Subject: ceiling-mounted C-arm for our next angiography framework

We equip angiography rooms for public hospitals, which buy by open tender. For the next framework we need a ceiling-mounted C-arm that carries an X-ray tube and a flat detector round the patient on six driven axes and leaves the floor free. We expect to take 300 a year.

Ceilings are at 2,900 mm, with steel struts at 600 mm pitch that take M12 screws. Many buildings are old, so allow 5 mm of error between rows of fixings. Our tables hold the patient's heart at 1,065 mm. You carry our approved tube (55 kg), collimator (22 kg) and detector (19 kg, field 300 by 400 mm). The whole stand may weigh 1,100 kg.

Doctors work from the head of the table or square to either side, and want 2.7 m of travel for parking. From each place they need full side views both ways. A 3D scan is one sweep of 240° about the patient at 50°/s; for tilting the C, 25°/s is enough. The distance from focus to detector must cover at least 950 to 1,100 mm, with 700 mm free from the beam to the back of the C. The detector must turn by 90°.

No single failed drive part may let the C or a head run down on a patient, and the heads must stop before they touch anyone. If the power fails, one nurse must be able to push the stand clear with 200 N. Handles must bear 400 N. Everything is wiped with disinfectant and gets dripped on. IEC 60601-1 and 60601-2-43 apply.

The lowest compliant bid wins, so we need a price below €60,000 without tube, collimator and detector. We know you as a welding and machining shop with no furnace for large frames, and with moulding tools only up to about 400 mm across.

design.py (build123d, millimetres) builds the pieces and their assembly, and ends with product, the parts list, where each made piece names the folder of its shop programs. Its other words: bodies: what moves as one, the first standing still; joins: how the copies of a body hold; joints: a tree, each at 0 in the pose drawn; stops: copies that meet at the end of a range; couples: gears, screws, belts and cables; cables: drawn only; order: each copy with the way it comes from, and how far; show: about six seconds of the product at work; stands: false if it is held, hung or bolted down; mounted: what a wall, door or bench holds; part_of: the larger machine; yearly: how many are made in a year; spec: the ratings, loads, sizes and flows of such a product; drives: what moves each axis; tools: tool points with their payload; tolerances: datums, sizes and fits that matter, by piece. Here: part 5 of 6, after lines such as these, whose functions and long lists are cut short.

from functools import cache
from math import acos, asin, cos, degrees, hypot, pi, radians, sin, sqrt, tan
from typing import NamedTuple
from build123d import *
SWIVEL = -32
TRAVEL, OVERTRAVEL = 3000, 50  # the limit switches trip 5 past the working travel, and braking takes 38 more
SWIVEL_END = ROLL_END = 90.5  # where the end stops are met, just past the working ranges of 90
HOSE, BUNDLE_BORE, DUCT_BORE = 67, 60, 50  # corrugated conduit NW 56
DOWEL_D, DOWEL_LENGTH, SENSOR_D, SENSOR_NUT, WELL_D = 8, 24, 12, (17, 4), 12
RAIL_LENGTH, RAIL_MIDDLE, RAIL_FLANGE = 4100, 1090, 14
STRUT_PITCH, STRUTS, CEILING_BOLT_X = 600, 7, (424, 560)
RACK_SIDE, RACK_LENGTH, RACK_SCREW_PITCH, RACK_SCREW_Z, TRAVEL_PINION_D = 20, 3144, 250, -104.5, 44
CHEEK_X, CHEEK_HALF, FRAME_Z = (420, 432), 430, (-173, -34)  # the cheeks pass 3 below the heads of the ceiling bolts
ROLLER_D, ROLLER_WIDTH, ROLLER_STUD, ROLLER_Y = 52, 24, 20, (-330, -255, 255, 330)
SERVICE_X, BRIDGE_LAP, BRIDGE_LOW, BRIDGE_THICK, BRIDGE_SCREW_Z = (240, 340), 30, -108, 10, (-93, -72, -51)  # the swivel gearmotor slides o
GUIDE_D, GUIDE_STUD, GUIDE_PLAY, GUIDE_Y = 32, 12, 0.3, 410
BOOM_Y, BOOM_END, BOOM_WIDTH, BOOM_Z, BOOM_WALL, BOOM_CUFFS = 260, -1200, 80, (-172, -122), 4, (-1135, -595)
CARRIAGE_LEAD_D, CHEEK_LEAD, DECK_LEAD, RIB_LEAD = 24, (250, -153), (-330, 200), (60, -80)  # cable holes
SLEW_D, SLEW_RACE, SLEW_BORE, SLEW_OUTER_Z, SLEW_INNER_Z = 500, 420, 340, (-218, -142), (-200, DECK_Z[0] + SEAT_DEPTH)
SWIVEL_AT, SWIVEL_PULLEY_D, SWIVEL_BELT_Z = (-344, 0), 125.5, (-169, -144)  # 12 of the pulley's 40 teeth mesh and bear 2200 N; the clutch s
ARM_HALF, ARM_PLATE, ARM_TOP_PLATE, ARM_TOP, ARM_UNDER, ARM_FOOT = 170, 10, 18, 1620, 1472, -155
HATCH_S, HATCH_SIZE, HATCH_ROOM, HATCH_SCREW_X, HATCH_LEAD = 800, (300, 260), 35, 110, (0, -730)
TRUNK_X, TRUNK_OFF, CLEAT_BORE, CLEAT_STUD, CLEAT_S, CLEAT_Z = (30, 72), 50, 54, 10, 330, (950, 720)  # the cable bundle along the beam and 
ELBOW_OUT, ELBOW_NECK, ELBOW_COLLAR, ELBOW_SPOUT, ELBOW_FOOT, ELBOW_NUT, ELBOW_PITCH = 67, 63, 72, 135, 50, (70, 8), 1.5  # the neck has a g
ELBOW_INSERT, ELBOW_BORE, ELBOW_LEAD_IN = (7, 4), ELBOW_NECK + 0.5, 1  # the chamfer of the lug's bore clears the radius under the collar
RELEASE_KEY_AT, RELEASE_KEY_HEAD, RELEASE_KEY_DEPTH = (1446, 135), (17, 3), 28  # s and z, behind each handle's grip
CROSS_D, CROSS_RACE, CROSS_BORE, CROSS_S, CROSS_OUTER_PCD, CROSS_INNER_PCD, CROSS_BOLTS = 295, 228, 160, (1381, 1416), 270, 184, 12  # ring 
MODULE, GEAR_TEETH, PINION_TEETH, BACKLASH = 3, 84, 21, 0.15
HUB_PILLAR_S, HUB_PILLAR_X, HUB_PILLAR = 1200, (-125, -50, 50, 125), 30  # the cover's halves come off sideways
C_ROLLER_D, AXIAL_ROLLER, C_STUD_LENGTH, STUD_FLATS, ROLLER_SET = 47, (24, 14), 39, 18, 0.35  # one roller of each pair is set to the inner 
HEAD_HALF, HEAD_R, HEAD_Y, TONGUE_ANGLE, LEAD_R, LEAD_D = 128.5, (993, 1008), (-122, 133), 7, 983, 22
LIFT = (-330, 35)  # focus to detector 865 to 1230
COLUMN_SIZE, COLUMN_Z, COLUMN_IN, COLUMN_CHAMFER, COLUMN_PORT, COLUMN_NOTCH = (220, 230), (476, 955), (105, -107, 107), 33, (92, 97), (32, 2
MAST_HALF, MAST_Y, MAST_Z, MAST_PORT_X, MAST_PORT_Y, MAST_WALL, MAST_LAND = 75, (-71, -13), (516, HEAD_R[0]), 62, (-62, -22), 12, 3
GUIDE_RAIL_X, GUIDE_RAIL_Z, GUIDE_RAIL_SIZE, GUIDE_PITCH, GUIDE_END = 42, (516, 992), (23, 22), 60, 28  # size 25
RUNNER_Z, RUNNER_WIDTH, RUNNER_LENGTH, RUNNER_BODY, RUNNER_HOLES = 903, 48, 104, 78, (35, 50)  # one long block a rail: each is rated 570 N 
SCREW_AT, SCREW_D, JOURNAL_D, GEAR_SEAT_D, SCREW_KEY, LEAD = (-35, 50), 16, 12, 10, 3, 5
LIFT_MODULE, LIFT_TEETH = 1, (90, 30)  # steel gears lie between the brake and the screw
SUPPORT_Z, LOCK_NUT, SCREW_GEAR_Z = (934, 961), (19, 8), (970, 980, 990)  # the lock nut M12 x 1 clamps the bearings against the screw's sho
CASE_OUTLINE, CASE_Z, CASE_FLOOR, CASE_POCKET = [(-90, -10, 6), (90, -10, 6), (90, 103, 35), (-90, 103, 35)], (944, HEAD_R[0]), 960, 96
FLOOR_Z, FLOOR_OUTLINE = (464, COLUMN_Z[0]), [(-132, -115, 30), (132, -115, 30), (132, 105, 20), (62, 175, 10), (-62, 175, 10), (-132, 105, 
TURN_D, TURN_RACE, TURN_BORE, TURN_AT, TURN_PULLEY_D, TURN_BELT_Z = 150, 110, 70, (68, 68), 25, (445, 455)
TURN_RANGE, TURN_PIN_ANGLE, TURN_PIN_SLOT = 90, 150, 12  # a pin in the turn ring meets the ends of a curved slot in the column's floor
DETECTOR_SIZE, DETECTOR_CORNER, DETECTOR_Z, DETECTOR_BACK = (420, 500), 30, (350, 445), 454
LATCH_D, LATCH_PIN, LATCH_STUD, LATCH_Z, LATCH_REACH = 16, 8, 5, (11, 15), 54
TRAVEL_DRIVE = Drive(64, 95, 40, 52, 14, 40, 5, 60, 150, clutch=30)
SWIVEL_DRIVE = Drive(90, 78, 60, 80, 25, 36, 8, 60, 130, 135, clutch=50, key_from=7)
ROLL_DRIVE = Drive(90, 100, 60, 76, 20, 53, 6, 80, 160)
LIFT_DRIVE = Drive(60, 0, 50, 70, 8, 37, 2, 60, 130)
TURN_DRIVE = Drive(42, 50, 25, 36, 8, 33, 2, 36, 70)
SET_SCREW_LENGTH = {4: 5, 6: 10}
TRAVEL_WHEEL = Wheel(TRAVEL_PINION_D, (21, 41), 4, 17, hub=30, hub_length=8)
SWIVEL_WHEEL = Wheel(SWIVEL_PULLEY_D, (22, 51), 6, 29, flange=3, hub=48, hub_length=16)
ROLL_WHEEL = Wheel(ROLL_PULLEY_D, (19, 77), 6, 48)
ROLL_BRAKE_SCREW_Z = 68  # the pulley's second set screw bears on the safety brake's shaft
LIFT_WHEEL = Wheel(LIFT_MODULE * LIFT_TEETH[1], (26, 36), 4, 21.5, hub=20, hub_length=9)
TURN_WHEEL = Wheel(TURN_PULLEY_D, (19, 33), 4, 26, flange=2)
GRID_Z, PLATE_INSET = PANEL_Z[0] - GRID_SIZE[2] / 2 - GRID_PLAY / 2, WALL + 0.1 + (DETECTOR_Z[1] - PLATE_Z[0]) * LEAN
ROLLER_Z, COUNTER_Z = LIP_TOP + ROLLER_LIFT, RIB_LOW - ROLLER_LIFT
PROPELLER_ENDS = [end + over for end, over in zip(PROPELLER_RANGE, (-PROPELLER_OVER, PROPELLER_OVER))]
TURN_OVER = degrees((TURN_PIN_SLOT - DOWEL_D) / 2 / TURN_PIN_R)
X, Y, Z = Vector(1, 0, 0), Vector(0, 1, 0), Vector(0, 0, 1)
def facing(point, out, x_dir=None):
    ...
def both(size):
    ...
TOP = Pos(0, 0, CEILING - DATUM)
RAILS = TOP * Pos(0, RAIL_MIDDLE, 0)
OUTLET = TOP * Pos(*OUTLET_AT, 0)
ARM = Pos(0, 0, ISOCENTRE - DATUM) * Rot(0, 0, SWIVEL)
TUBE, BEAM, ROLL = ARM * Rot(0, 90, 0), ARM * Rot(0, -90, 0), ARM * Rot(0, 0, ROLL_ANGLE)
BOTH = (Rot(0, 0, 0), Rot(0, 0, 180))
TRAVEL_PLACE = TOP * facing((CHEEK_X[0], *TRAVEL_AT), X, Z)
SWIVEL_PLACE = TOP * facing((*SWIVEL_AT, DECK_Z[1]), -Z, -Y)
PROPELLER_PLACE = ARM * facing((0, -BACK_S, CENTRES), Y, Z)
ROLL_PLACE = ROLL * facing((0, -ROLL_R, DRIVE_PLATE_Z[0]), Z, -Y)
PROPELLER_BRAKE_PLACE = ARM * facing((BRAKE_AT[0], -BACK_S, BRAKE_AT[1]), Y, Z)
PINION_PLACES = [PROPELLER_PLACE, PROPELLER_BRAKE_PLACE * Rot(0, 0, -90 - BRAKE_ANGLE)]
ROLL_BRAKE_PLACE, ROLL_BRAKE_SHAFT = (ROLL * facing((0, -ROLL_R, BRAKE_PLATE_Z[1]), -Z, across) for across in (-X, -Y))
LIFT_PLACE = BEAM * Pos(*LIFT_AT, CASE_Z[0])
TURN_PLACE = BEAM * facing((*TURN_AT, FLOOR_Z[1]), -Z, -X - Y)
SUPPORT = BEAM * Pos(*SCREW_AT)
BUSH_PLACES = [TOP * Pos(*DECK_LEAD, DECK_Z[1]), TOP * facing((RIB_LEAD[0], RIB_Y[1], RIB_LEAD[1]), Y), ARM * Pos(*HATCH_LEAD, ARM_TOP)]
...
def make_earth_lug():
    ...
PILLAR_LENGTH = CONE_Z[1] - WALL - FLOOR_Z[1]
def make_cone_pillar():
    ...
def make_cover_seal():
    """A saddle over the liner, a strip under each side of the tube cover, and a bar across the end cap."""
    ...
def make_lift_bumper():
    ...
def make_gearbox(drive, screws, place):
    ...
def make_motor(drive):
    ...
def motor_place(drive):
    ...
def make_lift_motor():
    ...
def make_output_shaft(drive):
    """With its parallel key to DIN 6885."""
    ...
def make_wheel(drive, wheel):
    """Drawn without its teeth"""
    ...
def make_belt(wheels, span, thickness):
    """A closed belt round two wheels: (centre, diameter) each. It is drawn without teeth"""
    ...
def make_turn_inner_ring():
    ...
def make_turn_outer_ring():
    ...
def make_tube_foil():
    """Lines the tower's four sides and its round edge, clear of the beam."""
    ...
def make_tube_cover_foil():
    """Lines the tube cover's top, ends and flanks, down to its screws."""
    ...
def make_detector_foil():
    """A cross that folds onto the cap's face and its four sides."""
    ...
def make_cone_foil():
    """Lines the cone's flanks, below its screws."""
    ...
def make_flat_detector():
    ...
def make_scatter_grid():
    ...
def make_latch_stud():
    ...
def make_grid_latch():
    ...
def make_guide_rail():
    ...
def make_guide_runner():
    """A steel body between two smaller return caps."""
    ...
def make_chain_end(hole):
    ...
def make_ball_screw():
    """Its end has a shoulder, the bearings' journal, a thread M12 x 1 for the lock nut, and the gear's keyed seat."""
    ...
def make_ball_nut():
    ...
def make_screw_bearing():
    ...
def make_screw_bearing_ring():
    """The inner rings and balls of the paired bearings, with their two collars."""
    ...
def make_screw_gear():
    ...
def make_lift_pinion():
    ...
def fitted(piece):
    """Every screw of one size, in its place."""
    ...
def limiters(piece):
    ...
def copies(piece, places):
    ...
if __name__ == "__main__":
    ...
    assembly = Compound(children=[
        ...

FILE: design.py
        ARM * make_cover_seal(),  # Cover seal-1
        TUBE * make_collimator_cover(),  # Collimator cover-1
        TUBE * make_beam_window(),  # Beam window-1
        TUBE * make_window_bezel(),  # Window bezel-1
        TUBE * make_tube_foil(),  # Tube foil-1
        TUBE * make_tube_cover_foil(),  # Tube cover foil-1
        BEAM * make_lift_housing(),  # Lift housing-1
        BEAM * make_housing_collar(),  # Housing collar-1
        BEAM * make_lift_mast(),  # Lift mast-1
        *copies(make_guide_rail(), [BEAM * Pos(x, MAST_Y[0]) for x in both(GUIDE_RAIL_X)]),  # Guide rail
        *copies(make_guide_runner(), RUNNER_PLACES),  # Guide runner
        BEAM * make_runner_key(),  # Runner key-1
        BEAM * make_lift_stop(),  # Lift stop-1
        CHAIN_PLACES[0] * make_chain_end(CLEARANCE[4]),  # Fixed chain end-1
        CHAIN_PLACES[1] * make_chain_end(4),  # Moving chain end-1
        *copies(make_lift_bumper(), [BEAM * Pos(x, COLUMN_PORT[1], HEAD_R[0]) for x in both(COLUMN_PORT[0])]),  # Lift bumper
        BEAM * make_gear_case(),  # Gear case-1
        LIFT_PLACE * make_lift_motor(),  # Lift motor-1
        LIFT_PLACE * make_output_shaft(LIFT_DRIVE),  # Lift shaft-1
        LIFT_PLACE * make_lift_pinion(),  # Lift pinion-1
        SUPPORT * make_screw_bearing(),  # Screw bearing-1
        SUPPORT * make_ball_screw(),  # Ball screw-1
        SUPPORT * make_screw_bearing_ring(),  # Screw bearing ring-1
        SUPPORT * Pos(0, 0, SUPPORT_Z[1]) * make_nut(JOURNAL_D, *LOCK_NUT),  # Screw lock nut-1
        SUPPORT * make_screw_gear(),  # Screw gear-1
        SUPPORT * make_ball_nut(),  # Ball nut-1
        BEAM * make_nut_bracket(),  # Nut bracket-1
        BEAM * make_lift_column(),  # Lift column-1
        BEAM * make_column_floor(),  # Column floor-1
        BEAM * make_detector_cone(),  # Detector cone-1
        BEAM * make_cone_foil(),  # Cone foil-1
        *copies(make_cone_pillar(), [BEAM * Pos(*spot, FLOOR_Z[1]) for spot in CONE_POSTS]),  # Cone pillar
        TURN_PLACE * make_gearbox(TURN_DRIVE, TURN_SCREWS, TURN_PLACE),  # Turn gearbox-1
        TURN_PLACE * motor_place(TURN_DRIVE) * make_motor(TURN_DRIVE),  # Turn motor-1
        TURN_PLACE * make_output_shaft(TURN_DRIVE),  # Turn shaft-1
        TURN_PLACE * make_wheel(TURN_DRIVE, TURN_WHEEL),  # Turn pulley-1
        BEAM * make_belt([((0, 0), TURN_D), (TURN_AT, TURN_PULLEY_D)], TURN_BELT_Z, 2),  # Turn belt-1
        BEAM * make_turn_inner_ring(),  # Turn inner ring-1
        BEAM * make_turn_outer_ring(),  # Turn outer ring-1
        BEAM * make_detector_plate(),  # Detector plate-1
        BEAM * make_detector_back(),  # Detector back-1
        BEAM * make_flat_detector(),  # Flat detector-1
        BEAM * make_scatter_grid(),  # Scatter grid-1
        *copies(make_grid_guide(), [BEAM * turn for turn in BOTH]),  # Grid guide
        LATCH * make_latch_stud(),  # Latch stud-1
        LATCH * make_grid_latch(),  # Grid latch-1
        BEAM * make_detector_foil(),  # Detector foil-1
        BEAM * make_detector_cap(),  # Detector cap-1
        *copies(make_cable_bush(2 * CARRIAGE_LEAD_D), BUSH_PLACES),  # Cable grommet
        TOP * facing((-CHEEK_X[0], *CHEEK_LEAD), X, Y) * make_oval_bush(),  # Small grommet-1
        *copies(make_cable_bush(BUNDLE_BORE, BOOM_WALL), [OUTLET, *(place * Pos(0, 0, BOOM_WALL) for place in CUFF_PLACES[1:])]),  # Hose grommet
        *copies(make_cable_cleat(), CLEAT_PLACES),  # Cable cleat
        *copies(make_earth_lug(), EARTH_PLACES),  # Earth lug
        *limiters("Limiter 4x3"),  # Limiter 4x3
        *limiters("Limiter 4x3.1"),  # Limiter 4x3.1
        *limiters("Limiter 4x4"),  # Limiter 4x4
        *limiters("Limiter 5x3"),  # Limiter 5x3
        *limiters("Limiter 5x6"),  # Limiter 5x6
        *limiters("Limiter 6x3.1"),  # Limiter 6x3.1
        *fitted("Countersunk screw M3x10"),  # Countersunk screw M3x10
        *fitted("Countersunk screw M4x14"),  # Countersunk screw M4x14
        *fitted("Countersunk screw M5x20"),  # Countersunk screw M5x20
        *fitted("Countersunk screw M5x50"),  # Countersunk screw M5x50
        *fitted("Countersunk screw M6x16"),  # Countersunk screw M6x16
        *fitted("Countersunk screw M6x20"),  # Countersunk screw M6x20
        *fitted("Countersunk screw M6x30"),  # Countersunk screw M6x30
        *fitted("Countersunk screw M8x30"),  # Countersunk screw M8x30
        *fitted("Countersunk screw M8x35"),  # Countersunk screw M8x35
        *fitted("Countersunk screw M10x30"),  # Countersunk screw M10x30
        *fitted("Cap screw M3x16"),  # Cap screw M3x16
        *fitted("Cap screw M4x8"),  # Cap screw M4x8
        *fitted("Cap screw M4x10"),  # Cap screw M4x10
        *fitted("Cap screw M4x16"),  # Cap screw M4x16
        *fitted("Cap screw M4x20"),  # Cap screw M4x20
        *fitted("Cap screw M4x25"),  # Cap screw M4x25
        *fitted("Cap screw M4x30"),  # Cap screw M4x30
        *fitted("Cap screw M4x60"),  # Cap screw M4x60
        *fitted("Cap screw M5x10"),  # Cap screw M5x10
        *fitted("Cap screw M5x14"),  # Cap screw M5x14
        *fitted("Cap screw M5x20"),  # Cap screw M5x20
        *fitted("Cap screw M5x25"),  # Cap screw M5x25
        *fitted("Cap screw M5x45"),  # Cap screw M5x45
        *fitted("Cap screw M6x20"),  # Cap screw M6x20
        *fitted("Cap screw M6x25"),  # Cap screw M6x25
        *fitted("Cap screw M6x30"),  # Cap screw M6x30
        *fitted("Cap screw M6x35"),  # Cap screw M6x35
        *fitted("Cap screw M6x50"),  # Cap screw M6x50
        *fitted("Cap screw M6x65"),  # Cap screw M6x65
        *fitted("Cap screw M8x25"),  # Cap screw M8x25
        *fitted("Cap screw M8x35"),  # Cap screw M8x35
        *fitted("Cap screw M8x40"),  # Cap screw M8x40
        *fitted("Cap screw M10x20"),  # Cap screw M10x20
        *fitted("Cap screw M10x30"),  # Cap screw M10x30
        *fitted("Cap screw M10x40"),  # Cap screw M10x40
        *fitted("Cap screw M10x100"),  # Cap screw M10x100
        *fitted("Cap screw M10x140"),  # Cap screw M10x140
        *fitted("Cap screw M12x35"),  # Cap screw M12x35
        *fitted("Cap screw M12x45"),  # Cap screw M12x45
        *fitted("Cap screw M12x50"),  # Cap screw M12x50
        *fitted("Cap screw M12x80"),  # Cap screw M12x80
        *fitted("Cap screw M12x100"),  # Cap screw M12x100
        *fitted("Button screw M4x10"),  # Button screw M4x10
        *fitted("Button screw M5x10"),  # Button screw M5x10
        *fitted("Button screw M5x16"),  # Button screw M5x16
        *fitted("Button screw M5x40"),  # Button screw M5x40
        *fitted("Button screw M6x12"),  # Button screw M6x12
        *fitted("Button screw M6x30"),  # Button screw M6x30
    ])


# ---------------------------------------------------------------- the product
WHITE, GREY, PALE_GREY, BLACK, ORANGE, CREAM, HOSE_GREY = "#e3e2db paint", "#7c7e82 paint", "#a9abac paint", "#1c1c1e paint", "#e39a34 paint", "#ece0ac paint", "#6e7073 rubber"
PROFILE_ALLOY, PLATE_ALLOY, SHEET_ALLOY, STEEL = "aluminium 6063-T6", "aluminium 6061-T6", "aluminium 5052-H32", "structural steel S355"
MADE = [
    (STEEL, "blackened steel", ["Propeller dog", "Propeller stop"]),
    (PROFILE_ALLOY, "anodised aluminium", ["Rail tie", "Lift mast"]),
    (PROFILE_ALLOY, "#b9bbbc paint", ["Ceiling rail"]),
    (PROFILE_ALLOY, GREY, ["Inlet socket", "Inlet bend"]),
    (PROFILE_ALLOY, WHITE, ["C arc", "C liner", "Lift column"]),
    (PLATE_ALLOY, "aluminium", ["Rail stop", "Hub bar", "Upper cheek", "Lower cheek", "Sleeve rib", "Drive plate", "Drive post", "Tube cradle", "Cover spacer", "Gear case",
                                "Nut bracket", "Column floor", "Detector plate", "Stop bar", "Belt tensioner", "Sleeve spacer", "Runner key", "Grid guide", "Brake plate",
                                "Nip tongue", "Nip plate"]),
    (PLATE_ALLOY, WHITE, ["Rail cap", "Head bracket", "End cap", "Housing collar"]),
    (PLATE_ALLOY, ORANGE, ["Handle"]),
    (PLATE_ALLOY, PALE_GREY, ["Outlet plate"]),
    (PLATE_ALLOY, BLACK, ["Guide block"]),
    (SHEET_ALLOY, PALE_GREY, ["Carriage cover", "Right skirt", "Left skirt"]),
    (SHEET_ALLOY, WHITE, ["Lift housing"]),
    ("aluminium A356", "aluminium", ["Hub frame"]),  # the foundry heat-treats it to T6 before it is milled
    (STEEL, PALE_GREY, ["Carriage deck", "Carriage cheek", "Carriage rib", "Cable boom", "Swivel stop"]),
    (STEEL, WHITE, ["Right arm side", "Left arm side", "Arm front", "Arm back", "Arm top", "Arm bottom", "Bearing plate", "Motor plate", "Cover lug", "Elbow lug", "Roll dog"]),
    ("stainless spring steel 301", "stainless steel", ["Rail strip", "Inner track", "Outer track", "Side track"]),
    (STEEL, "blackened steel", ["Belt clamp", "Lift stop", "Rib bridge", "Slot washer", "Wide washer"]),
    ("free-cutting steel 11SMnPb30", "blackened steel", ["Roller bush"]),
    ("stainless steel 304", "stainless steel", ["Guide shim", "Stud keeper"]),
    ("alloy steel 42CrMo4", "blackened steel", ["Propeller gear", "Propeller pinion"]),
    ("ABS V0", GREY, ["Back cover", "Tube sleeve cover", "Detector sleeve cover", "Detector back", "Hose cuff", "Hose elbow", "Motor cover", "Hose guard"]),
    ("ABS V0", WHITE, ["Swivel cap", "Hatch", "Tube hub cover", "Detector hub cover", "Tube cover", "Collimator cover", "Window bezel", "Detector cone", "Top cap", "Foot cap", "Neck ring"]),
    ("ABS V0", CREAM, ["Detector cap"]),
    ("PC", "#2a2a22 plastic", ["Beam window"]),
    ("FR4", "green", ["Node board"]),
]


def thread(d, z0, z1, male=True, pitch=None):
    return {"male": male, "d": d, "pitch": pitch or PITCH[d], "from": [0, 0, z0], "to": [0, 0, z1]}


def point(frame, *spot):
    return [round(v, 3) for v in (frame * Pos(*spot)).position]


def way(frame, direction):
    return [round(v, 6) for v in (frame * Pos(direction)).position - frame.position]


def threads(screws, frame):
    return [{**thread(screws.d, 0, 0, male=False), "from": point(seat, 0, 0, -screws.grip), "to": point(seat, 0, 0, -screws.length - 3 * PITCH[screws.d])} for seat in screws.seats(frame)]


def bought(name, grams, finish="steel", material="steel", **more):
    return {"bought": name, "grams": grams, "finish": finish, "material": material, **more}


def set_thread(d, z, shaft):
    return [{**thread(d, 0, 0, male=False), "from": [-shaft / 2, 0, z], "to": [-shaft / 2 - SET_SCREW_LENGTH[d], 0, z]}]


def keyed(name, grams, drive, wheel, material="aluminium"):
    return bought(name, grams, material, material, threads=set_thread(wheel.screw, wheel.screw_z, drive.shaft))


def pillar(length):
    return bought(f"hexagon pillar M4 x {length}, male and female", round(0.4 * length), "zinc steel", threads=[thread(4, 0, -8), thread(4, length, length - 10, male=False)])


def gearmotor(axis, name, grams, tapped_holes):
    return {f"{axis} gearbox": bought(name, grams[0], "aluminium", threads=tapped_holes), f"{axis} motor": bought(name, grams[1], BLACK), f"{axis} shaft": bought(name, grams[2])}


def some(piece, first, last=None):
    return [f"{piece}-{k}" for k in (range(first, last + 1) if last else range(1, first + 1))]


def one(*pieces):
    return [f"{piece}-1" for piece in pieces]


def unit(axis):
    return one(f"{axis} gearbox", f"{axis} motor", f"{axis} shaft")

def screws_on(body):
    return [name for screws in Screws.every if screws.body == body for name in screws.names + screws.limiters]


SERVO = "servo motor with spring brake and absolute encoder"
RACK_SET = f"rack and pinion set, module 2: rack 20 x 20 x {RACK_LENGTH}, tapped blind from one side, hardened pinion of 22 teeth with hub"
ROLL_BELT = "open toothed belt 25 T10 x 3750, high-flex steel cords"
SLEWING_RING = "sealed four-point slewing ring bearing 340 x 500 x 83, outer ring toothed AT10"
CROSS_RING = "sealed crossed-roller bearing RU228, 160 x 295 x 35"
TURN_RING = "sealed thin slewing ring bearing 70 x 150 x 26, outer ring toothed AT3"
BALL_SCREW = "ball screw 16 x 5 with flanged nut and safety nut, end machined for a fixed bearing, with thread M12 x 1"
SCREW_BEARING = "flanged fixed bearing unit FK12 with paired angular-contact bearings"
GRID_LATCH = "quarter-turn retainer with spring detent, stud M5"
LINEAR_GUIDE = "linear guide size 25, rail 476 long with one long preloaded block"
LIFT_MOTOR = f"{SERVO}, built-in drive, 48 V 150 W"
PROPELLER_HOLD = "geared safety brake: spring-applied 7 N m, 24 V 20 W, on a planetary gearbox 40:1, shaft with ground journal"
ROLL_HOLD = "geared safety brake: spring-applied 3 N m, 24 V 12 W, on a planetary gearbox 20:1"
BOUGHT = {
    **gearmotor("Travel", f"gearmotor: {SERVO}, 400 W, power-on friction clutch 24 V 6 W, planetary gearbox 45:1", (1750, 1900, 100), threads(TRAVEL_SCREWS, TRAVEL_PLACE)),
    **gearmotor("Swivel", f"gearmotor: {SERVO}, 200 W, right-angle gearbox 50:1, power-on friction clutch 24 V 15 W, output stage 9:1", (4500, 1500, 240), threads(SWIVEL_SCREWS, SWIVEL_PLACE)),
    **gearmotor("Propeller", f"gearmotor: {SERVO}, 1200 W, low-backlash right-angle reducer 80:1", (8500, 4800, 700), []),
    **gearmotor("Roll", f"gearmotor: {SERVO}, 750 W, planetary gearbox 28:1", (3400, 3500, 200), threads(ROLL_SCREWS, ROLL_PLACE)),
    **gearmotor("Turn", f"gearmotor: {SERVO}, built-in drive, 48 V 30 W, planetary gearbox 100:1", (260, 300, 15), threads(TURN_SCREWS, TURN_PLACE)),
    "Lift motor": bought(LIFT_MOTOR, 1400, BLACK, threads=threads(LIFT_SCREWS, LIFT_PLACE)),
    "Lift shaft": bought(LIFT_MOTOR, 30),
    "Propeller brake": bought(PROPELLER_HOLD, 3900, BLACK),
    "Propeller brake shaft": bought(PROPELLER_HOLD, 700),
    "Roll brake": bought(ROLL_HOLD, 2600, BLACK, threads=threads(ROLL_BRAKE_SCREWS, ROLL_BRAKE_PLACE)),
    "Roll brake shaft": bought(ROLL_HOLD, 180),
    "Needle bearing": bought("drawn-cup needle bearing HK2512, 25 x 32 x 12", 21),
    "Release key": bought("flush push button M12 x 1, sealed, 24 V 0.2 A", 18, "stainless steel", threads=[thread(SENSOR_D, 0, -RELEASE_KEY_DEPTH, pitch=1)]),
    "Sensing edge": bought("capacitive sensing edge 44 x 8 x 1630, self-adhesive, with CAN bus, 24 V 0.5 W", 450, HOSE_GREY, "TPU"),
    "Hose stop": bought("two-part stop ring that locks into a groove of conduit NW 56", 50, "grey plastic", "PA6"),
    "Travel rack": bought(RACK_SET, 8600, "blackened steel", threads=threads(RACK_SCREWS, RAILS)),
    "Travel pinion": keyed(RACK_SET, 245, TRAVEL_DRIVE, TRAVEL_WHEEL, "steel"),
    "Roll belt": bought(ROLL_BELT, 550, "black rubber", "TPU"),
    "Roll belt loop": bought(ROLL_BELT, 40, "black rubber", "TPU"),
    "Roll pulley": bought("toothed pulley T10, 30 teeth, 58 wide, keyed bore 20, two set screws", 2950,
                          threads=[hole for z in (ROLL_WHEEL.screw_z, ROLL_BRAKE_SCREW_Z) for hole in set_thread(ROLL_WHEEL.screw, z, ROLL_DRIVE.shaft)]),
    "Idler": bought("plain belt idler 50 x 60 on two ball bearings, bore 12", 550),
    "Swivel pulley": keyed("flanged toothed pulley AT10, 40 teeth, with hub and keyed bore 25", 2750, SWIVEL_DRIVE, SWIVEL_WHEEL, "steel"),
    "Lift pinion": keyed("steel spur gear, module 1, 30 teeth, with hub and keyed bore 8", 70, LIFT_DRIVE, LIFT_WHEEL, "steel"),
    "Screw gear": bought("steel spur gear, module 1, 90 teeth, with hub and keyed bore 10", 520, threads=set_thread(4, sum(SCREW_GEAR_Z[1:]) / 2, GEAR_SEAT_D)),
    "Turn pulley": keyed("flanged toothed pulley AT3, 26 teeth, keyed bore 8", 18, TURN_DRIVE, TURN_WHEEL),
    "Swivel belt": bought("toothed belt 25 AT10 x 1780 with pin joint", 270, "black rubber", "rubber"),  # opens to go round the hanging arm; the joint never leaves the ring
    "Turn belt": bought("toothed belt 10 AT3 x 510, endless", 12, "black rubber", "rubber"),
    "Slewing inner ring": bought(SLEWING_RING, 23000),
    "Slewing outer ring": bought(SLEWING_RING, 33000, WHITE, threads=threads(ARM_BOLTS, ARM)),
    "Propeller outer ring": bought(CROSS_RING, 6500),
    "Propeller inner ring": bought(CROSS_RING, 4900),
    "Turn inner ring": bought(TURN_RING, 900),
    "Turn outer ring": bought(TURN_RING, 1350, threads=threads(TURN_OUTER_SCREWS, BEAM)),
    "Ball screw": bought(BALL_SCREW, 680, threads=[thread(JOURNAL_D, SCREW_GEAR_Z[0], SUPPORT_Z[1] - 3, pitch=1)]),
    "Ball nut": bought(BALL_SCREW, 230),
    "Screw bearing": bought(SCREW_BEARING, 215, "blackened steel"),
    "Screw bearing ring": bought(SCREW_BEARING, 65),
    "Screw lock nut": bought("self-locking bearing lock nut M12 x 1", 13, "blackened steel", threads=[thread(JOURNAL_D, 0, LOCK_NUT[1], male=False, pitch=1)]),
    "Fixed chain end": bought("fixed end bracket of an energy chain 15 x 15, radius 46, with strain relief", 28, "black plastic", "aluminium"),
    "Moving chain end": bought("moving end bracket of an energy chain 15 x 15, radius 46, with strain relief", 28, "black plastic", "aluminium", threads=threads(MOVING_CHAIN_SCREWS, CHAIN_PLACES[1])),
    "Guide rail": bought(LINEAR_GUIDE, 1530),
    "Guide runner": bought(LINEAR_GUIDE, 690, threads=threads(RUNNER_SCREWS, RUNNER_PLACES[0])[:4]),
    "Load roller": bought("stud track roller 52 x 24, eccentric stud M20 x 1.5, sealed, with spacer 8", 460, threads=[thread(ROLLER_STUD, -12, -33, pitch=1.5)]),
    "Guide roller": bought("stud track roller 32 x 14, stud M12, sealed", 105, threads=[thread(GUIDE_STUD, 0, -22)]),
    "Combined roller": bought("combined track roller 47 with adjustable axial roller, stud M20 x 1.5 with two flats", 450, threads=[thread(ROLLER_STUD, -20, -C_STUD_LENGTH, pitch=1.5)]),
    "Buffer": bought("rubber buffer 25 x 25 with stud M6", 22, "black rubber", "rubber", threads=[thread(6, 0, -10)]),
    "Swivel buffer": bought("polyurethane buffer 40 x 15 with stud M8", 45, "black rubber", "rubber", threads=[thread(8, 0, -10)]),
    "Stop pad": bought("polyurethane buffer pad 40 x 20 x 8", 8, "black rubber", "rubber"),
    "Cover seal": bought("self-adhesive frame gasket, closed-cell EPDM foam", 15, "light grey rubber", "foam"),
    "Hose guide": bought("sliding holder for conduit NW 56 on a post, stud M10", 430, "grey plastic", "PA6", threads=[thread(CLEAT_STUD, 0, -ARM_PLATE)]),
    "Hose collar": bought("end collar for conduit NW 56, bore 76", 70, "grey plastic", "PA6"),
    "Boom plug": bought("ribbed tube plug 80 x 50", 30, "light grey plastic", "LDPE"),
    "Track encoder": bought("absolute laser distance encoder, 24 V 2 W", 450, "light grey plastic", "aluminium"),
    "Hatch pillar": pillar(HATCH_ROOM),
    "Hub pillar": pillar(HUB_PILLAR),
    "Cone pillar": bought(f"hexagon pillar M4 x {PILLAR_LENGTH}, female ends", 8, "aluminium", "aluminium", threads=[thread(4, 0, 12, male=False), thread(4, PILLAR_LENGTH, PILLAR_LENGTH - 12, male=False)]),
    "Board spacer": bought("spacer sleeve 3.2 x 6 x 8", 1, "brass", "brass"),
    "X-ray tube": bought("rotating-anode X-ray tube assembly, foci 0.4 and 0.7, 2.4 MHU, oil-cooled, with thermal switch", 55000, "#c9c4ae paint", threads=threads(COLLIMATOR_SCREWS, TUBE)),
    "Collimator": bought("motorised X-ray collimator with lead shutters and copper filters", 22000, "dark grey paint", threads=threads(DOSE_METER_SCREWS, TUBE)),
    "Dose meter": bought("dose-area ion chamber 176 x 176", 350, "light grey plastic", "PC"),
    "Flat detector": bought("flat X-ray detector 300 x 400, caesium iodide, 154 micron pixels", 19000, "dark grey paint", "aluminium", threads=threads(GRID_SCREWS, BEAM) + threads(GRID_STOPS, BEAM)),
    "Scatter grid": bought("anti-scatter grid cassette with grip, lead with fibre spacers", 1100, CREAM, "aluminium"),
    "Latch stud": bought(GRID_LATCH, 18, "stainless steel", threads=[thread(LATCH_STUD, 0, -10)]),
    "Grid latch": bought(GRID_LATCH, 5, "grey plastic", "PA6"),
    "Detector foil": bought("radiolucent capacitive electrode foil with guard, sputtered chromium, for five faces of the cap", 160, "#b8742c plastic", "polyimide"),
    "Tube foil": bought("capacitive electrode foil with guard, for the four sides of the tower", 110, "#b8742c plastic", "polyimide"),
    "Tube cover foil": bought("capacitive electrode foil with guard, for five faces of the tube cover", 190, "#b8742c plastic", "polyimide"),
    "Cone foil": bought("capacitive electrode foil with guard, for the flanks of the detector's cone", 55, "#b8742c plastic", "polyimide"),
    "Encoder head": bought("absolute magnetic read head with CAN bus, barrel M12 x 1, 24 V 0.5 W", 30, "stainless steel", threads=[thread(SENSOR_D, 0, 45, pitch=1)]),
    "Proximity switch": bought("inductive proximity switch M12 x 1, flush, range 4, 24 V 0.3 W", 30, "brass", threads=[thread(SENSOR_D, 0, 45, pitch=1)]),
    "Sensor nut": bought("lock nut for sensors M12 x 1", 4, "brass", "brass", threads=[thread(SENSOR_D, 0, SENSOR_NUT[1], male=False, pitch=1)]),
    "Swivel scale": bought("absolute magnetic scale ring 460 x 480 x 2", 150, "blackened steel"),
    "Propeller scale": bought("absolute magnetic scale ring 222 x 242 x 2", 75, "blackened steel"),
    "Roll scale": bought("absolute magnetic scale tape 5 x 2", 160, "black rubber", "ferrite on steel"),
    "Gland nut": bought("lock nut for cable glands M63 x 1.5", 70, "brass", "brass", threads=[thread(ELBOW_NECK, 0, ELBOW_NUT[1], male=False, pitch=ELBOW_PITCH)]),
    "Elbow insert": bought("knurled press-in insert for plastics M5 x 4", 0.7, "brass", "brass", threads=[thread(ELBOW_SCREWS.d, 0, -ELBOW_INSERT[1], male=False)]),
    "Inlet plug": bought("ribbed tube plug 76", 25, "grey plastic", "LDPE"),
    "Cable grommet": bought("barbed push-in cable grommet 48", 4, "black plastic", "LDPE"),
    "Small grommet": bought("barbed push-in cable grommet, oval 24 x 44", 3, "black plastic", "LDPE"),
    "Hose grommet": bought("barbed push-in cable grommet 60", 2, "black plastic", "LDPE"),
    "Cable cleat": bought("rubber-lined hinged cable cleat 54 on a post, stud M10", 110, "zinc steel", threads=[thread(CLEAT_STUD, 0, -ARM_PLATE)]),
    "Earth lug": bought("ring terminal M5 for 6 mm2", 2, "zinc steel", "copper"),
    "Lift bumper": {"bought": "FOOT 10x3"},
    "Stud nut": {"bought": "ISO4035 M20x1.5"},
    "Set screw": {"bought": "ISO4026 M6x10"},
    "Small set screw": {"bought": "ISO4026 M4x5"},
    **{s.limiter: bought(f"compression limiter sleeve M{s.d} x {s.plastic}", round(0.011 * s.d * s.plastic, 2), "zinc steel") for s in Screws.every if s.plastic},
    "Dowel": {"bought": f"ISO2338 {DOWEL_D}x{DOWEL_LENGTH}"},
    **{screws.piece: {"bought": f"{screws.kind} M{screws.d}x{screws.length}"} for screws in Screws.every},
}
for ceiling_screws in (CEILING_BOLTS, OUTLET_BOLTS):
    BOUGHT[ceiling_screws.piece]["hosted"] = True

# Rollers and idlers turn on their own bearings, and belts run; each is listed with the link that carries it
BODIES = {
    "rails": [],
    "carriage": [*one("Carriage deck", "Cable boom", "Boom plug", "Right skirt", "Left skirt", "Travel gearbox", "Travel motor", "Swivel gearbox", "Swivel motor", "Swivel belt",
                      "Slewing inner ring", "Node board"), *some("Carriage cheek", 2), *some("Carriage rib", 2), *some("Carriage cover", 2), *some("Guide block", 4),
                 *some("Guide roller", 4), *some("Load roller", 12), *some("Stud nut", 12), *some("Hose cuff", 2, 3), *some("Dowel", 2), *some("Board spacer", 4),
                 "Encoder head-1", *some("Proximity switch", 2), "Sensor nut-1", *some("Sensor nut", 4, 5), *some("Cable grommet", 2), *some("Hose grommet", 2, 3),
                 "Small grommet-1", "Earth lug-3", *some("Swivel stop", 2), *some("Swivel buffer", 2), *some("Rib bridge", 2), *some("Guide shim", 4), *screws_on("carriage")],
    "arm": [*one("Slewing outer ring", "Right arm side", "Left arm side", "Arm front", "Arm back", "Arm top", "Arm bottom", "Bearing plate", "Motor plate", "Back cover", "Top cap",
                 "Foot cap", "Swivel cap", "Hatch", "Neck ring", "Propeller outer ring", "Propeller gearbox", "Propeller motor"), "Node board-2", *some("Cover lug", 6),
            *some("Elbow lug", 2), *some("Hose elbow", 2), *some("Elbow insert", 2), *some("Gland nut", 2), "Swivel scale-1", "Encoder head-2", "Sensor nut-2", "Cable grommet-3", *some("Cable cleat", 3), "Earth lug-4",
            *some("Handle", 2), *some("Hatch pillar", 2), *some("Dowel", 3, 4), *some("Board spacer", 5, 8), "Swivel stop-3", "Propeller brake-1",
            *some("Needle bearing", 2), *some("Release key", 2), "Propeller stop-1", *some("Stop pad", 6, 7), *screws_on("arm")],
    "sleeve": [*one("Propeller inner ring", "Propeller gear", "Propeller dog", "Hub frame", "Upper cheek", "Lower cheek", "Drive plate", "Roll gearbox", "Roll motor", "Tube sleeve cover",
                    "Detector sleeve cover", "Tube hub cover", "Detector hub cover", "Motor cover", "Hose guard", "Hose guide"), *some("Hub bar", 2), *some("Sleeve rib", 4),
               *some("Combined roller", 16), *some("Roll belt loop", 2), *some("Stop bar", 2), *some("Stop pad", 4), *some("Hub pillar", 8),
               *some("Stud nut", 13, 28), *some("Drive post", 2), *some("Idler", 2), *some("Dowel", 5, 14), "Propeller scale-1", "Encoder head-3", "Sensor nut-3",
               *some("Sleeve spacer", 2), *some("Roller bush", 16), *some("Stud keeper", 8), *some("Nip tongue", 4), *some("Nip plate", 4), *some("Sensing edge", 2),
               *one("Brake plate", "Roll brake", "Hose stop"), *screws_on("sleeve")],
    "C": [*one("C arc", "C liner", "Roll scale", "Belt tensioner", "End cap", "Inlet socket", "Inlet bend", "Inlet plug", "Hose collar", "Head bracket", "X-ray tube", "Collimator",
               "Dose meter", "Tube cover", "Cover seal", "Collimator cover", "Beam window", "Window bezel", "Tube foil", "Tube cover foil", "Lift housing", "Housing collar", "Lift mast", "Lift stop",
               "Fixed chain end", "Gear case", "Lift motor", "Screw bearing"), *some("Inner track", 2), *some("Outer track", 2), *some("Side track", 2), *some("Roll belt", 2),
          *some("Belt clamp", 2), *some("Roll dog", 4), *some("Tube cradle", 2), *some("Cover spacer", 4), *some("Guide rail", 2), *some("Lift bumper", 2), "Stop pad-5", "Earth lug-5",
          *screws_on("C")],
    "column": [*one("Lift column", "Runner key", "Moving chain end", "Ball nut", "Nut bracket", "Column floor", "Detector cone", "Cone foil", "Turn gearbox", "Turn motor", "Turn belt", "Turn inner ring"),
               "Node board-3", *some("Guide runner", 2), *some("Cone pillar", 4), *some("Board spacer", 9, 12), *some("Dowel", 15, 16), *screws_on("column")],
    "detector": [*one("Turn outer ring", "Detector plate", "Detector back", "Flat detector", "Detector foil", "Detector cap", "Latch stud"), *some("Grid guide", 2), "Dowel-17", *screws_on("detector")],
    "grid": one("Scatter grid"),
    "grid latch": one("Grid latch"),
    "travel output": one("Travel shaft", "Travel pinion", "Small set screw"),
    "swivel output": [*one("Swivel shaft", "Swivel pulley"), "Set screw-2"],
    "propeller output": one("Propeller shaft", "Propeller pinion", "Set screw"),
    "propeller brake": ["Propeller brake shaft-1", "Propeller pinion-2", "Set screw-4"],
    "roll output": [*one("Roll shaft", "Roll pulley", "Roll brake shaft"), "Set screw-3", "Set screw-5"],
    "lift output": [*one("Lift shaft", "Lift pinion"), "Small set screw-2"],
    "lift screw": [*one("Ball screw", "Screw bearing ring", "Screw lock nut", "Screw gear"), "Small set screw-3"],
    "turn output": [*one("Turn shaft", "Turn pulley"), "Small set screw-4"],
}


def joined(how, firsts, seconds):
    return [[a, b, how] for a in firsts for b in seconds]


JOINS = [
    # MAG. The carriage, the lugs and the two corners at the arm's knee have fillet welds of 6. The arm's other seams are bevel welds, filled from outside and ground flush
    *joined("weld", one("Carriage deck"), some("Carriage cheek", 2) + some("Carriage rib", 2)),
    *joined("weld", some("Carriage cheek", 2), some("Carriage rib", 2)),
    ["Cable boom-1", "Carriage cheek-2", "weld"],
    *joined("weld", one("Right arm side", "Left arm side"), one("Arm front", "Arm back", "Arm top", "Arm bottom", "Bearing plate", "Motor plate")),
    ["Right arm side-1", "Left arm side-1", "weld"], ["Arm front-1", "Bearing plate-1", "weld"], ["Arm back-1", "Motor plate-1", "weld"],
    *joined("weld", one("Arm top"), one("Arm front", "Arm back")), ["Arm bottom-1", "Arm front-1", "weld"],
    *joined("weld", one("Arm back"), ["Cover lug-1", "Cover lug-2", "Cover lug-4", "Cover lug-5", "Elbow lug-1"]),
    *joined("weld", one("Motor plate"), ["Cover lug-3", "Cover lug-6"]),
    *joined("weld", one("Arm top"), ["Elbow lug-2", "Swivel stop-3"]), *joined("weld", one("Carriage deck"), some("Swivel stop", 2)),
    # Epoxy under the tracks and in the C's ends, solvent cement and transfer adhesive on the covers
    *([strip, rail, "glue"] for strip, rail in zip(some("Rail strip", 6), some("Ceiling rail", 2) * 3)),
    *joined("glue", one("C arc"), some("Inner track", 2) + some("Outer track", 2) + some("Side track", 2) + one("Head bracket", "End cap", "Roll scale", "Cover seal")),
    *([pad, seat, "glue"] for pad, seat in zip(some("Stop pad", 5), ["Stop bar-1", "Stop bar-1", "Stop bar-2", "Stop bar-2", "Lift stop-1"])),
    *joined("glue", some("Stop pad", 6, 7), one("Propeller stop")),
    *joined("glue", one("Collimator cover"), one("Tube cover", "Beam window", "Window bezel", "Tube foil")),
    *joined("glue", one("Head bracket"), some("Lift bumper", 2)),
    ["Detector foil-1", "Detector cap-1", "glue"], ["Cone foil-1", "Detector cone-1", "glue"], ["Detector back-1", "Detector plate-1", "glue"], ["Tube cover foil-1", "Tube cover-1", "glue"],
    ["Sensing edge-1", "Upper cheek-1", "glue"], ["Sensing edge-2", "Lower cheek-1", "glue"],
    *joined("glue", one("Inlet bend"), one("Inlet socket", "Hose collar")), ["Swivel scale-1", "Slewing outer ring-1", "glue"], ["Propeller scale-1", "Propeller gear-1", "glue"],
    # Dowels are m6 in reamed holes; plugs and grommets hold by barbs
    ["Inlet plug-1", "Inlet socket-1", "press"], ["Hose grommet-1", "Outlet plate-1", "press"], *joined("press", some("Hose grommet", 2, 3), one("Cable boom")),
    *([bush, plate, "press"] for bush, plate in zip(some("Cable grommet", 3), one("Carriage deck", "Carriage rib", "Arm top"))),
    ["Small grommet-1", "Carriage cheek-2", "press"], ["Boom plug-1", "Cable boom-1", "press"], *([f"Elbow insert-{k}", f"Hose elbow-{k}", "press"] for k in (1, 2)),
    *joined("press", some("Dowel", 2), one("Slewing inner ring")), *joined("press", some("Dowel", 3, 4), one("Slewing outer ring")), *joined("press", some("Dowel", 5, 6), one("Hub frame")),
    *joined("press", some("Dowel", 7, 10), one("Hub bar")), *joined("press", some("Dowel", 11, 14), ["Hub bar-2"]), *joined("press", some("Dowel", 15, 16), one("Runner key")),
    *joined("press", some("Needle bearing", 2), one("Bearing plate")), ["Dowel-17", "Turn outer ring-1", "press"],
]


def joint(name, kind, on_body, moves, frame, axis=Z, **more):
    return {"name": name, "type": kind, "on": on_body, "moves": moves, "at": point(frame, 0, 0, 0), "axis": way(frame, axis), **more}

JOINTS = [
    joint("travel", "slide", "rails", "carriage", TOP * Pos(0, 0, ROLLER_Z), Y, range=[RAIL_MIDDLE + y for y in both(TRAVEL / 2 + OVERTRAVEL)]),
    joint("swivel", "hinge", "carriage", "arm", TOP * Pos(0, 0, sum(SLEW_INNER_Z) / 2), range=[a - SWIVEL for a in both(SWIVEL_END)]),
    joint("propeller", "hinge", "arm", "sleeve", ARM * Pos(0, -sum(CROSS_S) / 2, 0), Y, range=PROPELLER_ENDS),
    joint("roll", "hinge", "sleeve", "C", ARM, range=both(ROLL_END)),
    joint("lift", "slide", "C", "column", BEAM * Pos(0, MAST_Y[0], RUNNER_Z), range=LIFT),
    joint("detector turn", "hinge", "column", "detector", BEAM * Pos(0, 0, TURN_BELT_Z[0]), range=[-TURN_OVER, TURN_RANGE + TURN_OVER]),
    joint("grid latch", "hinge", "detector", "grid latch", LATCH * Pos(0, 0, LATCH_Z[0]), holds_by=one("Latch stud", "Grid latch")),
    joint("grid", "slide", "detector", "grid", BEAM * Pos(0, 0, GRID_Z), -Y, range=[0, DETECTOR_SIZE[1]], comes_out=True, after={"grid latch": 90}, holds_by=one("Grid latch", "Scatter grid")),
    *(joint(name, "hinge", on_body, name, frame) for name, on_body, frame in (
        ("travel output", "carriage", TRAVEL_PLACE), ("swivel output", "carriage", SWIVEL_PLACE), ("propeller output", "arm", PROPELLER_PLACE), ("roll output", "sleeve", ROLL_PLACE),
        ("lift screw", "C", SUPPORT * Pos(0, 0, CASE_Z[0])), ("lift output", "C", LIFT_PLACE), ("turn output", "column", TURN_PLACE), ("propeller brake", "arm", PROPELLER_BRAKE_PLACE))),
]
COUPLES = [
    {"follows": "travel output", "drive": "travel", "ratio": 360 / (pi * TRAVEL_PINION_D), "between": one("Travel pinion", "Travel rack"), "unit": True},
    {"follows": "swivel output", "drive": "swivel", "between": one("Swivel pulley", "Slewing outer ring"), "belt": "Swivel belt-1"},
    {"follows": "propeller output", "drive": "propeller", "ratio": -GEAR_TEETH / PINION_TEETH, "between": one("Propeller pinion", "Propeller gear")},
    {"follows": "propeller brake", "drive": "propeller", "ratio": -GEAR_TEETH / PINION_TEETH, "between": ["Propeller pinion-2", "Propeller gear-1"]},
    # Each roll belt is one open length, clamped to both ends of the C. Its run is drawn on the C, unbroken, and its loop on the sleeve
    {"follows": "roll output", "drive": "roll", "between": one("Roll pulley", "Roll belt"), "belt": "Roll belt loop-1"},
    {"follows": "lift screw", "drive": "lift", "ratio": -360 / LEAD, "between": one("Ball screw", "Ball nut"), "unit": True},
    {"follows": "lift output", "drive": "lift screw", "ratio": -LIFT_TEETH[0] / LIFT_TEETH[1], "between": one("Lift pinion", "Screw gear")},
    {"follows": "turn output", "drive": "detector turn", "between": one("Turn pulley", "Turn outer ring"), "belt": "Turn belt-1"},
]
# Motors turn at 3000 rpm. Overall ratios: travel 45 on the pinion, swivel 1800, propeller 320, roll 600, lift 3 on the screw, turn 600.
# Weight, friction and full speed in half a second ask for 410 N, 300 N m, 1100 N m (820 to hold), 1020 N m (830 to hold), 470 N and 3 N m.
# The drives' current limits keep the peaks within what the pinion shafts and the belts' teeth bear. Under a brake or a push the clutches slip, at 1300 N and 440 N m.
# Propeller and roll each have a second brake with its own shaft, key and gearbox, which alone holds 1120 and 1300 N m.
DRIVES = [{"joint": name, "by": one(case, shaft), "rated": rated, "peak": peak, "speed": speed, "brake": True} for name, case, shaft, rated, peak, speed in (
    ("travel", "Travel gearbox", "Travel shaft", 800, 1200, 150), ("swivel", "Swivel gearbox", "Swivel shaft", 350, 410, 10),
    ("propeller", "Propeller gearbox", "Propeller shaft", 1000, 1600, 55), ("roll", "Roll gearbox", "Roll shaft", 1200, 2000, 30),
    ("lift", "Lift motor", "Lift shaft", 1400, 2500, 80), ("detector turn", "Turn gearbox", "Turn shaft", 15, 17, 30))]


SIDE_WAYS = {**dict.fromkeys(STOP_SCREWS.names, way(TOP, Z * -200)), **dict.fromkeys(TUBE_BOLTS.names, way(TUBE, Z * -300))}  # how shut-in screws get there


def put(names, frame=TOP, direction=None, travel=60, **more):
    names = [names] if isinstance(names, str) else names
    return {"put": names, **({"from": way(frame, direction), "travel": travel} if direction else {}), **more}


def each(names, frames, direction, travel=60):
    return [put(name, frame, direction, travel) for name, frame in zip(names, frames)]


def screw(*sets):
    """One step for the screws of a set that point the same way, after one for their limiters."""
    steps = {}
    for screws in sets:
        for name, place in zip(screws.limiters + screws.names, screws.places * 2):
            step = {"put": [], "path": [way(place, Z * 110), SIDE_WAYS[name]]} if name in SIDE_WAYS else put([], place, Z, screws.length + 2)
            steps.setdefault((screws, name in screws.names, *way(place, Z)), step)["put"].append(name)
    return list(steps.values())


def aside(name, *steps):
    return {"group": name, "steps": list(steps)}


def fed(names, angle, direction=None, travel=60):
    """Slid in along the arc of the C."""
    return put(names, ARM, direction, travel, turn={"at": point(ARM, 0, 0, 0), "axis": way(ARM, Z), "angle": angle})


CARRIAGE_STEPS = [
    put("Carriage deck-1"), *each(some("Carriage rib", 2), BOTH_SIDES, Y), *each(some("Carriage cheek", 2), BOTH_SIDES, X), put("Cable boom-1", TOP, -X),
    put(some("Swivel stop", 2), TOP, -Z), *each(some("Swivel buffer", 2), SWIVEL_BUFFER_PLACES, Z, 20),
    *({"put": [f"Hose grommet-{k}"], "path": [way(TOP, Z * 10), way(TOP, X * -700)]} for k in (3, 2)), put("Boom plug-1", TOP, -X),
    *each(some("Guide shim", 4) + some("Guide block", 4), BLOCK_PLACES * 2, X), *screw(BLOCK_SCREWS), *each(some("Load roller", 12), LOAD_ROLLER_PLACES, Z, 30),
    *each(some("Stud nut", 12), LOAD_ROLLER_PLACES, -Z, 30), put(some("Guide roller", 4), TOP, Z), put(some("Proximity switch", 2), TOP, -X), put("Encoder head-1", TOP, Z),
    put("Sensor nut-1", TOP, Z, 45), put(some("Sensor nut", 4, 5), TOP, -X, 45),
    put(unit("Travel"), TOP, -X), *screw(TRAVEL_SCREWS), put("Travel pinion-1", TOP, X), put("Small set screw-1", TOP, -Z),
    put("Cable grommet-1", TOP, Z), put("Cable grommet-2", TOP, Y), put("Small grommet-1", TOP, X, 30), put("Earth lug-3", TOP, -Z), *screw(EARTH_SCREWS[1]),
    aside("slewing ring", put(one("Slewing inner ring", "Slewing outer ring")), put(some("Dowel", 2), TOP, Z), put(some("Dowel", 3, 4), TOP, -Z), put("Swivel scale-1", TOP, Z)),
    put("@slewing ring", TOP, -Z), *screw(DECK_BOLTS),
    {"put": unit("Swivel"), "path": [way(TOP, Z * (SWIVEL_DRIVE.shaft_length + 2)), way(TOP, X * (-SWIVEL_AT[0] - sum(SERVICE_X) / 2)), way(TOP, Y * -500)]},
    *screw(SWIVEL_SCREWS), put("Swivel pulley-1", TOP, -Z), put("Set screw-2", TOP, Y), put(some("Rib bridge", 2), TOP, Z, 100), *screw(BRIDGE_SCREWS),
    put("Swivel belt-1", in_place="threaded"), put(some("Board spacer", 4), TOP, -Z), put("Node board-1", TOP, -Z), *screw(BOARD_SCREWS[0]), put(some("Hose cuff", 2, 3), TOP, -Z), *screw(BOOM_CUFF_SCREWS),
]
ARM_STEPS = [
    put("Arm top-1"), put("Swivel stop-3", ARM, Z), put("Elbow lug-2", ARM, -Z), put("Right arm side-1", ARM, X, 300), put("Arm front-1", ARM, -X, 400), put("Arm bottom-1", ARM, -Z), put("Arm back-1", ARM, -Y),
    put("Bearing plate-1", ARM, Y), put("Motor plate-1", ARM, -Y), put("Left arm side-1", ARM, -X, 300), put([*some("Cover lug", 6), "Elbow lug-1"], ARM, -Y),
    put(some("Needle bearing", 2), ARM, -Y, 120), *each(some("Release key", 2), RELEASE_KEY_PLACES, Z),
    *each(some("Hose elbow", 2) + some("Elbow insert", 2), ELBOW_PLACES * 2, Z),
    put("Gland nut-1", ARM, -X), {"put": ["Gland nut-2"], "path": [way(ARM, X * 150), way(ARM, Z * -200)]},
    {"put": ["Cable cleat-1"], "path": [way(ARM, Z * -15), way(ARM, Y * CLEAT_S), way(ARM, Z * -200)]}, put(some("Cable cleat", 2, 3), CLEAT_PLACES[1], Z),
    put("Earth lug-4", ARM, -Z), *screw(EARTH_SCREWS[2]), put(["Cable grommet-3", "Top cap-1"], ARM, Z), *screw(TOP_CAP_SCREWS),
    put([*some("Board spacer", 5, 8), *some("Hatch pillar", 2)], ARM, Z), put("Node board-2", ARM, Z), *screw(BOARD_SCREWS[1]), put("Hatch-1", ARM, Z), *screw(HATCH_SCREWS),
]
SLEEVE_STEPS = [
    put("Lower cheek-1"), put(some("Roller bush", 9, 16), ARM, -Z), put(some("Combined roller", 9, 16), ARM, Z), put(some("Stud keeper", 5, 8), ARM, -Z), put(some("Stud nut", 21, 28), ARM, -Z),
    *(aside(f"hub bar {k}", put(f"Hub bar-{k}"), put(some("Dowel", n, n + 1), ARM, -Z), put(some("Dowel", n + 2, n + 3), ARM, Z)) for k, n in ((1, 7), (2, 11))),
    put("@hub bar 1", ARM, Z), put("@hub bar 2", ARM, Z), put(some("Sleeve rib", 4) + some("Stop bar", 2), ARM, Z), put(some("Stop pad", 4), ARM, Y, 120),
    put("Encoder head-3", ENCODER_HEADS[2], Z), put("Sensor nut-3", ENCODER_HEADS[2], Z),
    aside("upper cheek", put("Upper cheek-1"), put(some("Roller bush", 8), ARM, Z), put(some("Combined roller", 8), ARM, -Z), put(some("Stud keeper", 4), ARM, Z), put(some("Stud nut", 13, 20), ARM, Z)),
    put(some("Drive post", 2), ARM, Z), *screw(POST_SCREWS),
    aside("roll drive", put("Drive plate-1"), put(unit("Roll"), ARM, -Z, 90), *screw(ROLL_SCREWS), put("Roll pulley-1", ARM, Z), put("Set screw-3", ROLL, Y)),
    put("@roll drive", ROLL, -Y, 150), *screw(PLATE_SCREWS), put(some("Idler", 2), ARM, Z),
    aside("roll brake", put("Brake plate-1"), put(one("Roll brake", "Roll brake shaft"), ARM, Z), *screw(ROLL_BRAKE_SCREWS)), put("@roll brake", ARM, Z, 200), *screw(IDLER_SCREWS),
    put("Set screw-5", ROLL, Y), put("@upper cheek", ARM, Z), *screw(BAR_SCREWS, RIB_SCREWS, STOP_BAR_SCREWS),
    *each(some("Nip tongue", 4), NIP_PLACES, X, 120), *each(some("Nip plate", 4), NIP_PLACES, Z), *screw(NIP_SCREWS, NIP_PLATE_SCREWS), put(some("Sensing edge", 2), ARM, Y),
    aside("hub", put("Hub frame-1"), put(some("Dowel", 5, 6), ARM, Y), *each(some("Hub pillar", 8), HUB_PILLAR_PLACES, Z)), put("@hub", ARM, -Y, 150), *screw(HUB_BOLTS),
]
C_STEPS = [
    put("C arc-1"), put("Side track-1", ARM, Z), put("Side track-2", ARM, -Z), put(one("Inner track", "Outer track"), ARM, -Z), put(["Inner track-2", "Outer track-2"], ARM, Z),
    *screw(SIDE_TRACK_SCREWS, TRACK_SCREWS), put("Roll scale-1", in_place="wound"),
    aside("head", put("Head bracket-1"), put(some("Lift bumper", 2), BEAM, -Z)), fed("@head", -TONGUE_ANGLE - 2, Y), put("End cap-1", C_END, Z), *screw(TONGUE_SCREWS, END_CAP_SCREWS),
    put("Belt tensioner-1", CLAMP_PLACES[1], Z), *screw(JACK_SCREWS),
]
# With the C level in the open sleeve: the rollers' bushes are set, the belts are threaded round the pulley, clamped and tensioned, and only then do the covers go on
RIGGING_STEPS = [
    *each(some("Roll dog", 4), DOG_PLACES, Z), *screw(DOG_SCREWS), *(put([f"Roll belt-{k}", f"Roll belt loop-{k}"], in_place="threaded") for k in (1, 2)),
    *each(some("Belt clamp", 2), CLAMP_PLACES, Z), *screw(BELT_SCREWS, ANCHOR_SCREWS), put(some("Sleeve spacer", 2), ARM, -Z),
    put("Tube sleeve cover-1", ARM, X, 1100), put("Detector sleeve cover-1", ARM, -X, 1100), *screw(SLEEVE_SCREWS, FLANK_SCREWS),
    put("Tube hub cover-1", ARM, X, 500), put("Detector hub cover-1", ARM, -X, 500), *screw(HUB_COVER_SCREWS), put("Hose guide-1", HOSE_GUIDE, Z, 100),
    put("Hose stop-1", HOSE_GUIDE, X, 200), put("Motor cover-1", ARM, -Z, 200), put("Hose guard-1", ARM, Z, 150), *screw(MOTOR_COVER_SCREWS, GUARD_SCREWS),
]
LIFT_STEPS = [
    put("Lift mast-1"), put(some("Guide rail", 2), BEAM, -Y), put("Lift stop-1", BEAM, Y), put("Stop pad-5", BEAM, Z), put("Fixed chain end-1", BEAM, -X),
    *screw(GUIDE_SCREWS, LIFT_STOP_SCREWS, FIXED_CHAIN_SCREWS), put(some("Guide runner", 2), BEAM, Z, 160),
    aside("column", aside("key", put("Runner key-1"), put(some("Dowel", 15, 16), BEAM, -Y)), put("Lift column-1"),
          *({"put": [name], "path": [way(BEAM, off * 40), way(BEAM, Z * 300)]} for name, off in (("@key", Y), ("Moving chain end-1", X))), *screw(KEY_SCREWS, MOVING_CHAIN_SCREWS)),
    put("@column", BEAM, -Z, 500), *screw(RUNNER_SCREWS),
    aside("lift drive",
          aside("spindle", put(one("Ball screw", "Ball nut")), put("Nut bracket-1", BEAM, Z, 150), *screw(NUT_SCREWS)),
          aside("lift motor", put(one("Lift motor", "Lift shaft")), put("Lift pinion-1", BEAM, Z), put("Small set screw-2", BEAM, -X)),
          put("Gear case-1"), put(one("Screw bearing", "Screw bearing ring"), BEAM, -Z), *screw(SUPPORT_SCREWS), put("@lift motor", BEAM, -Z), *screw(LIFT_SCREWS),
          put("@spindle", BEAM, -Z, 200), put("Screw lock nut-1", BEAM, Z), put("Screw gear-1", BEAM, Z), put("Small set screw-3", BEAM, -X)),
    put("@lift drive", BEAM, Z, 500), *screw(BRACKET_SCREWS),
]
TURN_STEPS = [
    put("Column floor-1"), put(unit("Turn"), BEAM, Z), *screw(TURN_SCREWS), put("Turn pulley-1", BEAM, -Z), put("Small set screw-4", TURN_PLACE, -X),
    aside("turn ring", put(one("Turn inner ring", "Turn outer ring")), put("Dowel-17", BEAM, Z)), put("@turn ring", BEAM, -Z), *screw(TURN_INNER_SCREWS), put("Turn belt-1", in_place="threaded"),
    put(some("Board spacer", 9, 12), BEAM, Z), put("Node board-3", BEAM, Z), *screw(BOARD_SCREWS[2]),
    put(some("Cone pillar", 4), BEAM, Z), *screw(CONE_POST_SCREWS), aside("cone", put("Detector cone-1"), put("Cone foil-1", BEAM, -Z, 100)), put("@cone", BEAM, Z, 200), *screw(CONE_SCREWS),
]
# The rack's rail is drawn straight to a laser line at each strut, and the other is set from it by a gauge bar, to 0.2, before its bolts are tightened.
# The guide shims and the counter rollers are set with the carriage in the rails, before its covers go on.
ORDER = [
    put(some("Ceiling rail", 2)), *each(some("Rail strip", 4), BOTH_RAILS * 2, -X), *each(some("Rail strip", 5, 6), BOTH_RAILS, X, 120),
    put(some("Slot washer", 2 * STRUTS) + some("Wide washer", 2 * STRUTS), TOP, -Z), *screw(CEILING_BOLTS), put("Travel rack-1", TOP, -Z), *screw(RACK_SCREWS),
    aside("outlet", put("Outlet plate-1"), put("Hose grommet-1", TOP, Z)), put("@outlet", TOP, -Z), *screw(OUTLET_BOLTS),
    put("Hose cuff-1", TOP, -Z), *screw(OUTLET_CUFF_SCREWS), put(some("Earth lug", 2), TOP, -Z), *screw(EARTH_SCREWS[0]),
    aside("carriage", *CARRIAGE_STEPS), put("@carriage", TOP, -Y, 1500),
    *each(some("Rail stop", 4), STOP_PLACES, -X), *screw(STOP_SCREWS), *each(some("Buffer", 4), STOP_PLACES, -Y),
    put(["Rail cap-1", "Rail cap-4"], TOP, Y), put(["Rail cap-2", "Rail cap-3"], TOP, -Y), *screw(CAP_SCREWS), *each(some("Rail tie", 2), TIE_PLACES, -Y), *screw(TIE_SCREWS),
    put("Track encoder-1", TOP, -Z), *screw(ENCODER_SCREWS),
    put(some("Carriage cover", 2), TOP, -Z, 200), put(one("Right skirt", "Left skirt"), TOP, -Z, 100), *screw(COVER_SCREWS, SKIRT_SCREWS),
    aside("arm", *ARM_STEPS), put("@arm", TOP, -Z), *screw(ARM_BOLTS),
    aside("gear", put("Propeller gear-1"), put("Propeller scale-1", ARM, -Y)), {"put": ["@gear"], "path": [way(ARM, Y * -22), way(ARM, Z * -320)]},
    put(one("Propeller outer ring", "Propeller inner ring"), ARM, Y), *screw(CROSS_BOLTS_OUTER), put("Neck ring-1", ARM, Y), *screw(NECK_SCREWS),
    aside("propeller stop", put("Propeller stop-1"), *each(some("Stop pad", 6, 7), PAD_PLACES[5:], Z)), put("@propeller stop", ARM, -Z, 260), *screw(PROPELLER_STOP_SCREWS),
    aside("sleeve", *SLEEVE_STEPS), put("@sleeve", ARM, Y), {"put": ["Propeller dog-1"], "path": [way(ARM, Y * -3.5), way(ARM, Z * -320)]}, *screw(GEAR_BOLTS),
    aside("propeller drive", put(unit("Propeller")), put("Propeller pinion-1", PROPELLER_PLACE, Z, 90), put("Set screw-1", PROPELLER_PLACE, -Y, 15)),
    put("@propeller drive", ARM, -Y, 150), *screw(PROPELLER_SCREWS), put("Encoder head-2", ARM, -Y), put("Sensor nut-2", ARM, -Y),
    aside("propeller brake", put(one("Propeller brake", "Propeller brake shaft")), put("Propeller pinion-2", PINION_PLACES[1], Z, 90), put("Set screw-4", PINION_PLACES[1], -Y, 15)),
    put("@propeller brake", ARM, -Y, 150), *screw(PROPELLER_BRAKE_SCREWS),
    aside("C", *C_STEPS), fed("@C", 168, Y), *RIGGING_STEPS,
    put("C liner-1", ARM, Y), *screw(LINER_SCREWS), put("Inlet socket-1", INLET, Y), *screw(INLET_SCREWS), put("Inlet bend-1", ARM, Z), put("Inlet plug-1", ARM, -Z),
    put("Hose collar-1", INLET * INLET_BEND_PLACE, X), put("Earth lug-5", EARTH_PLACES[4], Z), *screw(EARTH_SCREWS[3]), put("Cover seal-1", TUBE, -Z),
    put(some("Tube cradle", 2), TUBE, -Z), put("X-ray tube-1", TUBE, -Z, 150), *screw(TUBE_BOLTS), put("Collimator-1", TUBE, -Z), *screw(COLLIMATOR_SCREWS),
    put("Dose meter-1", TUBE, -Z), *screw(DOSE_METER_SCREWS),

    aside("lift", *LIFT_STEPS), put("@lift", BEAM, -Z, 150), *screw(MAST_SCREWS, CASE_SCREWS), put("Lift housing-1", BEAM, -Z, 560), *screw(HOUSING_SCREWS),
    put("Housing collar-1", BEAM, -Z, 200), *screw(COLLAR_SCREWS),
    aside("turntable", *TURN_STEPS), put("@turntable", BEAM, -Z, 150), *screw(FLOOR_SCREWS),
    aside("detector plate", put("Detector plate-1"), put("Detector back-1", BEAM, Z)), put("@detector plate", BEAM, -Z), *screw(TURN_OUTER_SCREWS),
    put("Flat detector-1", BEAM, -Z), *screw(PANEL_SCREWS), put(some("Grid guide", 2), BEAM, -Z), *screw(GRID_SCREWS, GRID_STOPS),
    aside("detector cap", put("Detector cap-1"), put("Detector foil-1", BEAM, Z, 100)), put("@detector cap", BEAM, -Z, 100), *screw(DETECTOR_CAP_SCREWS),
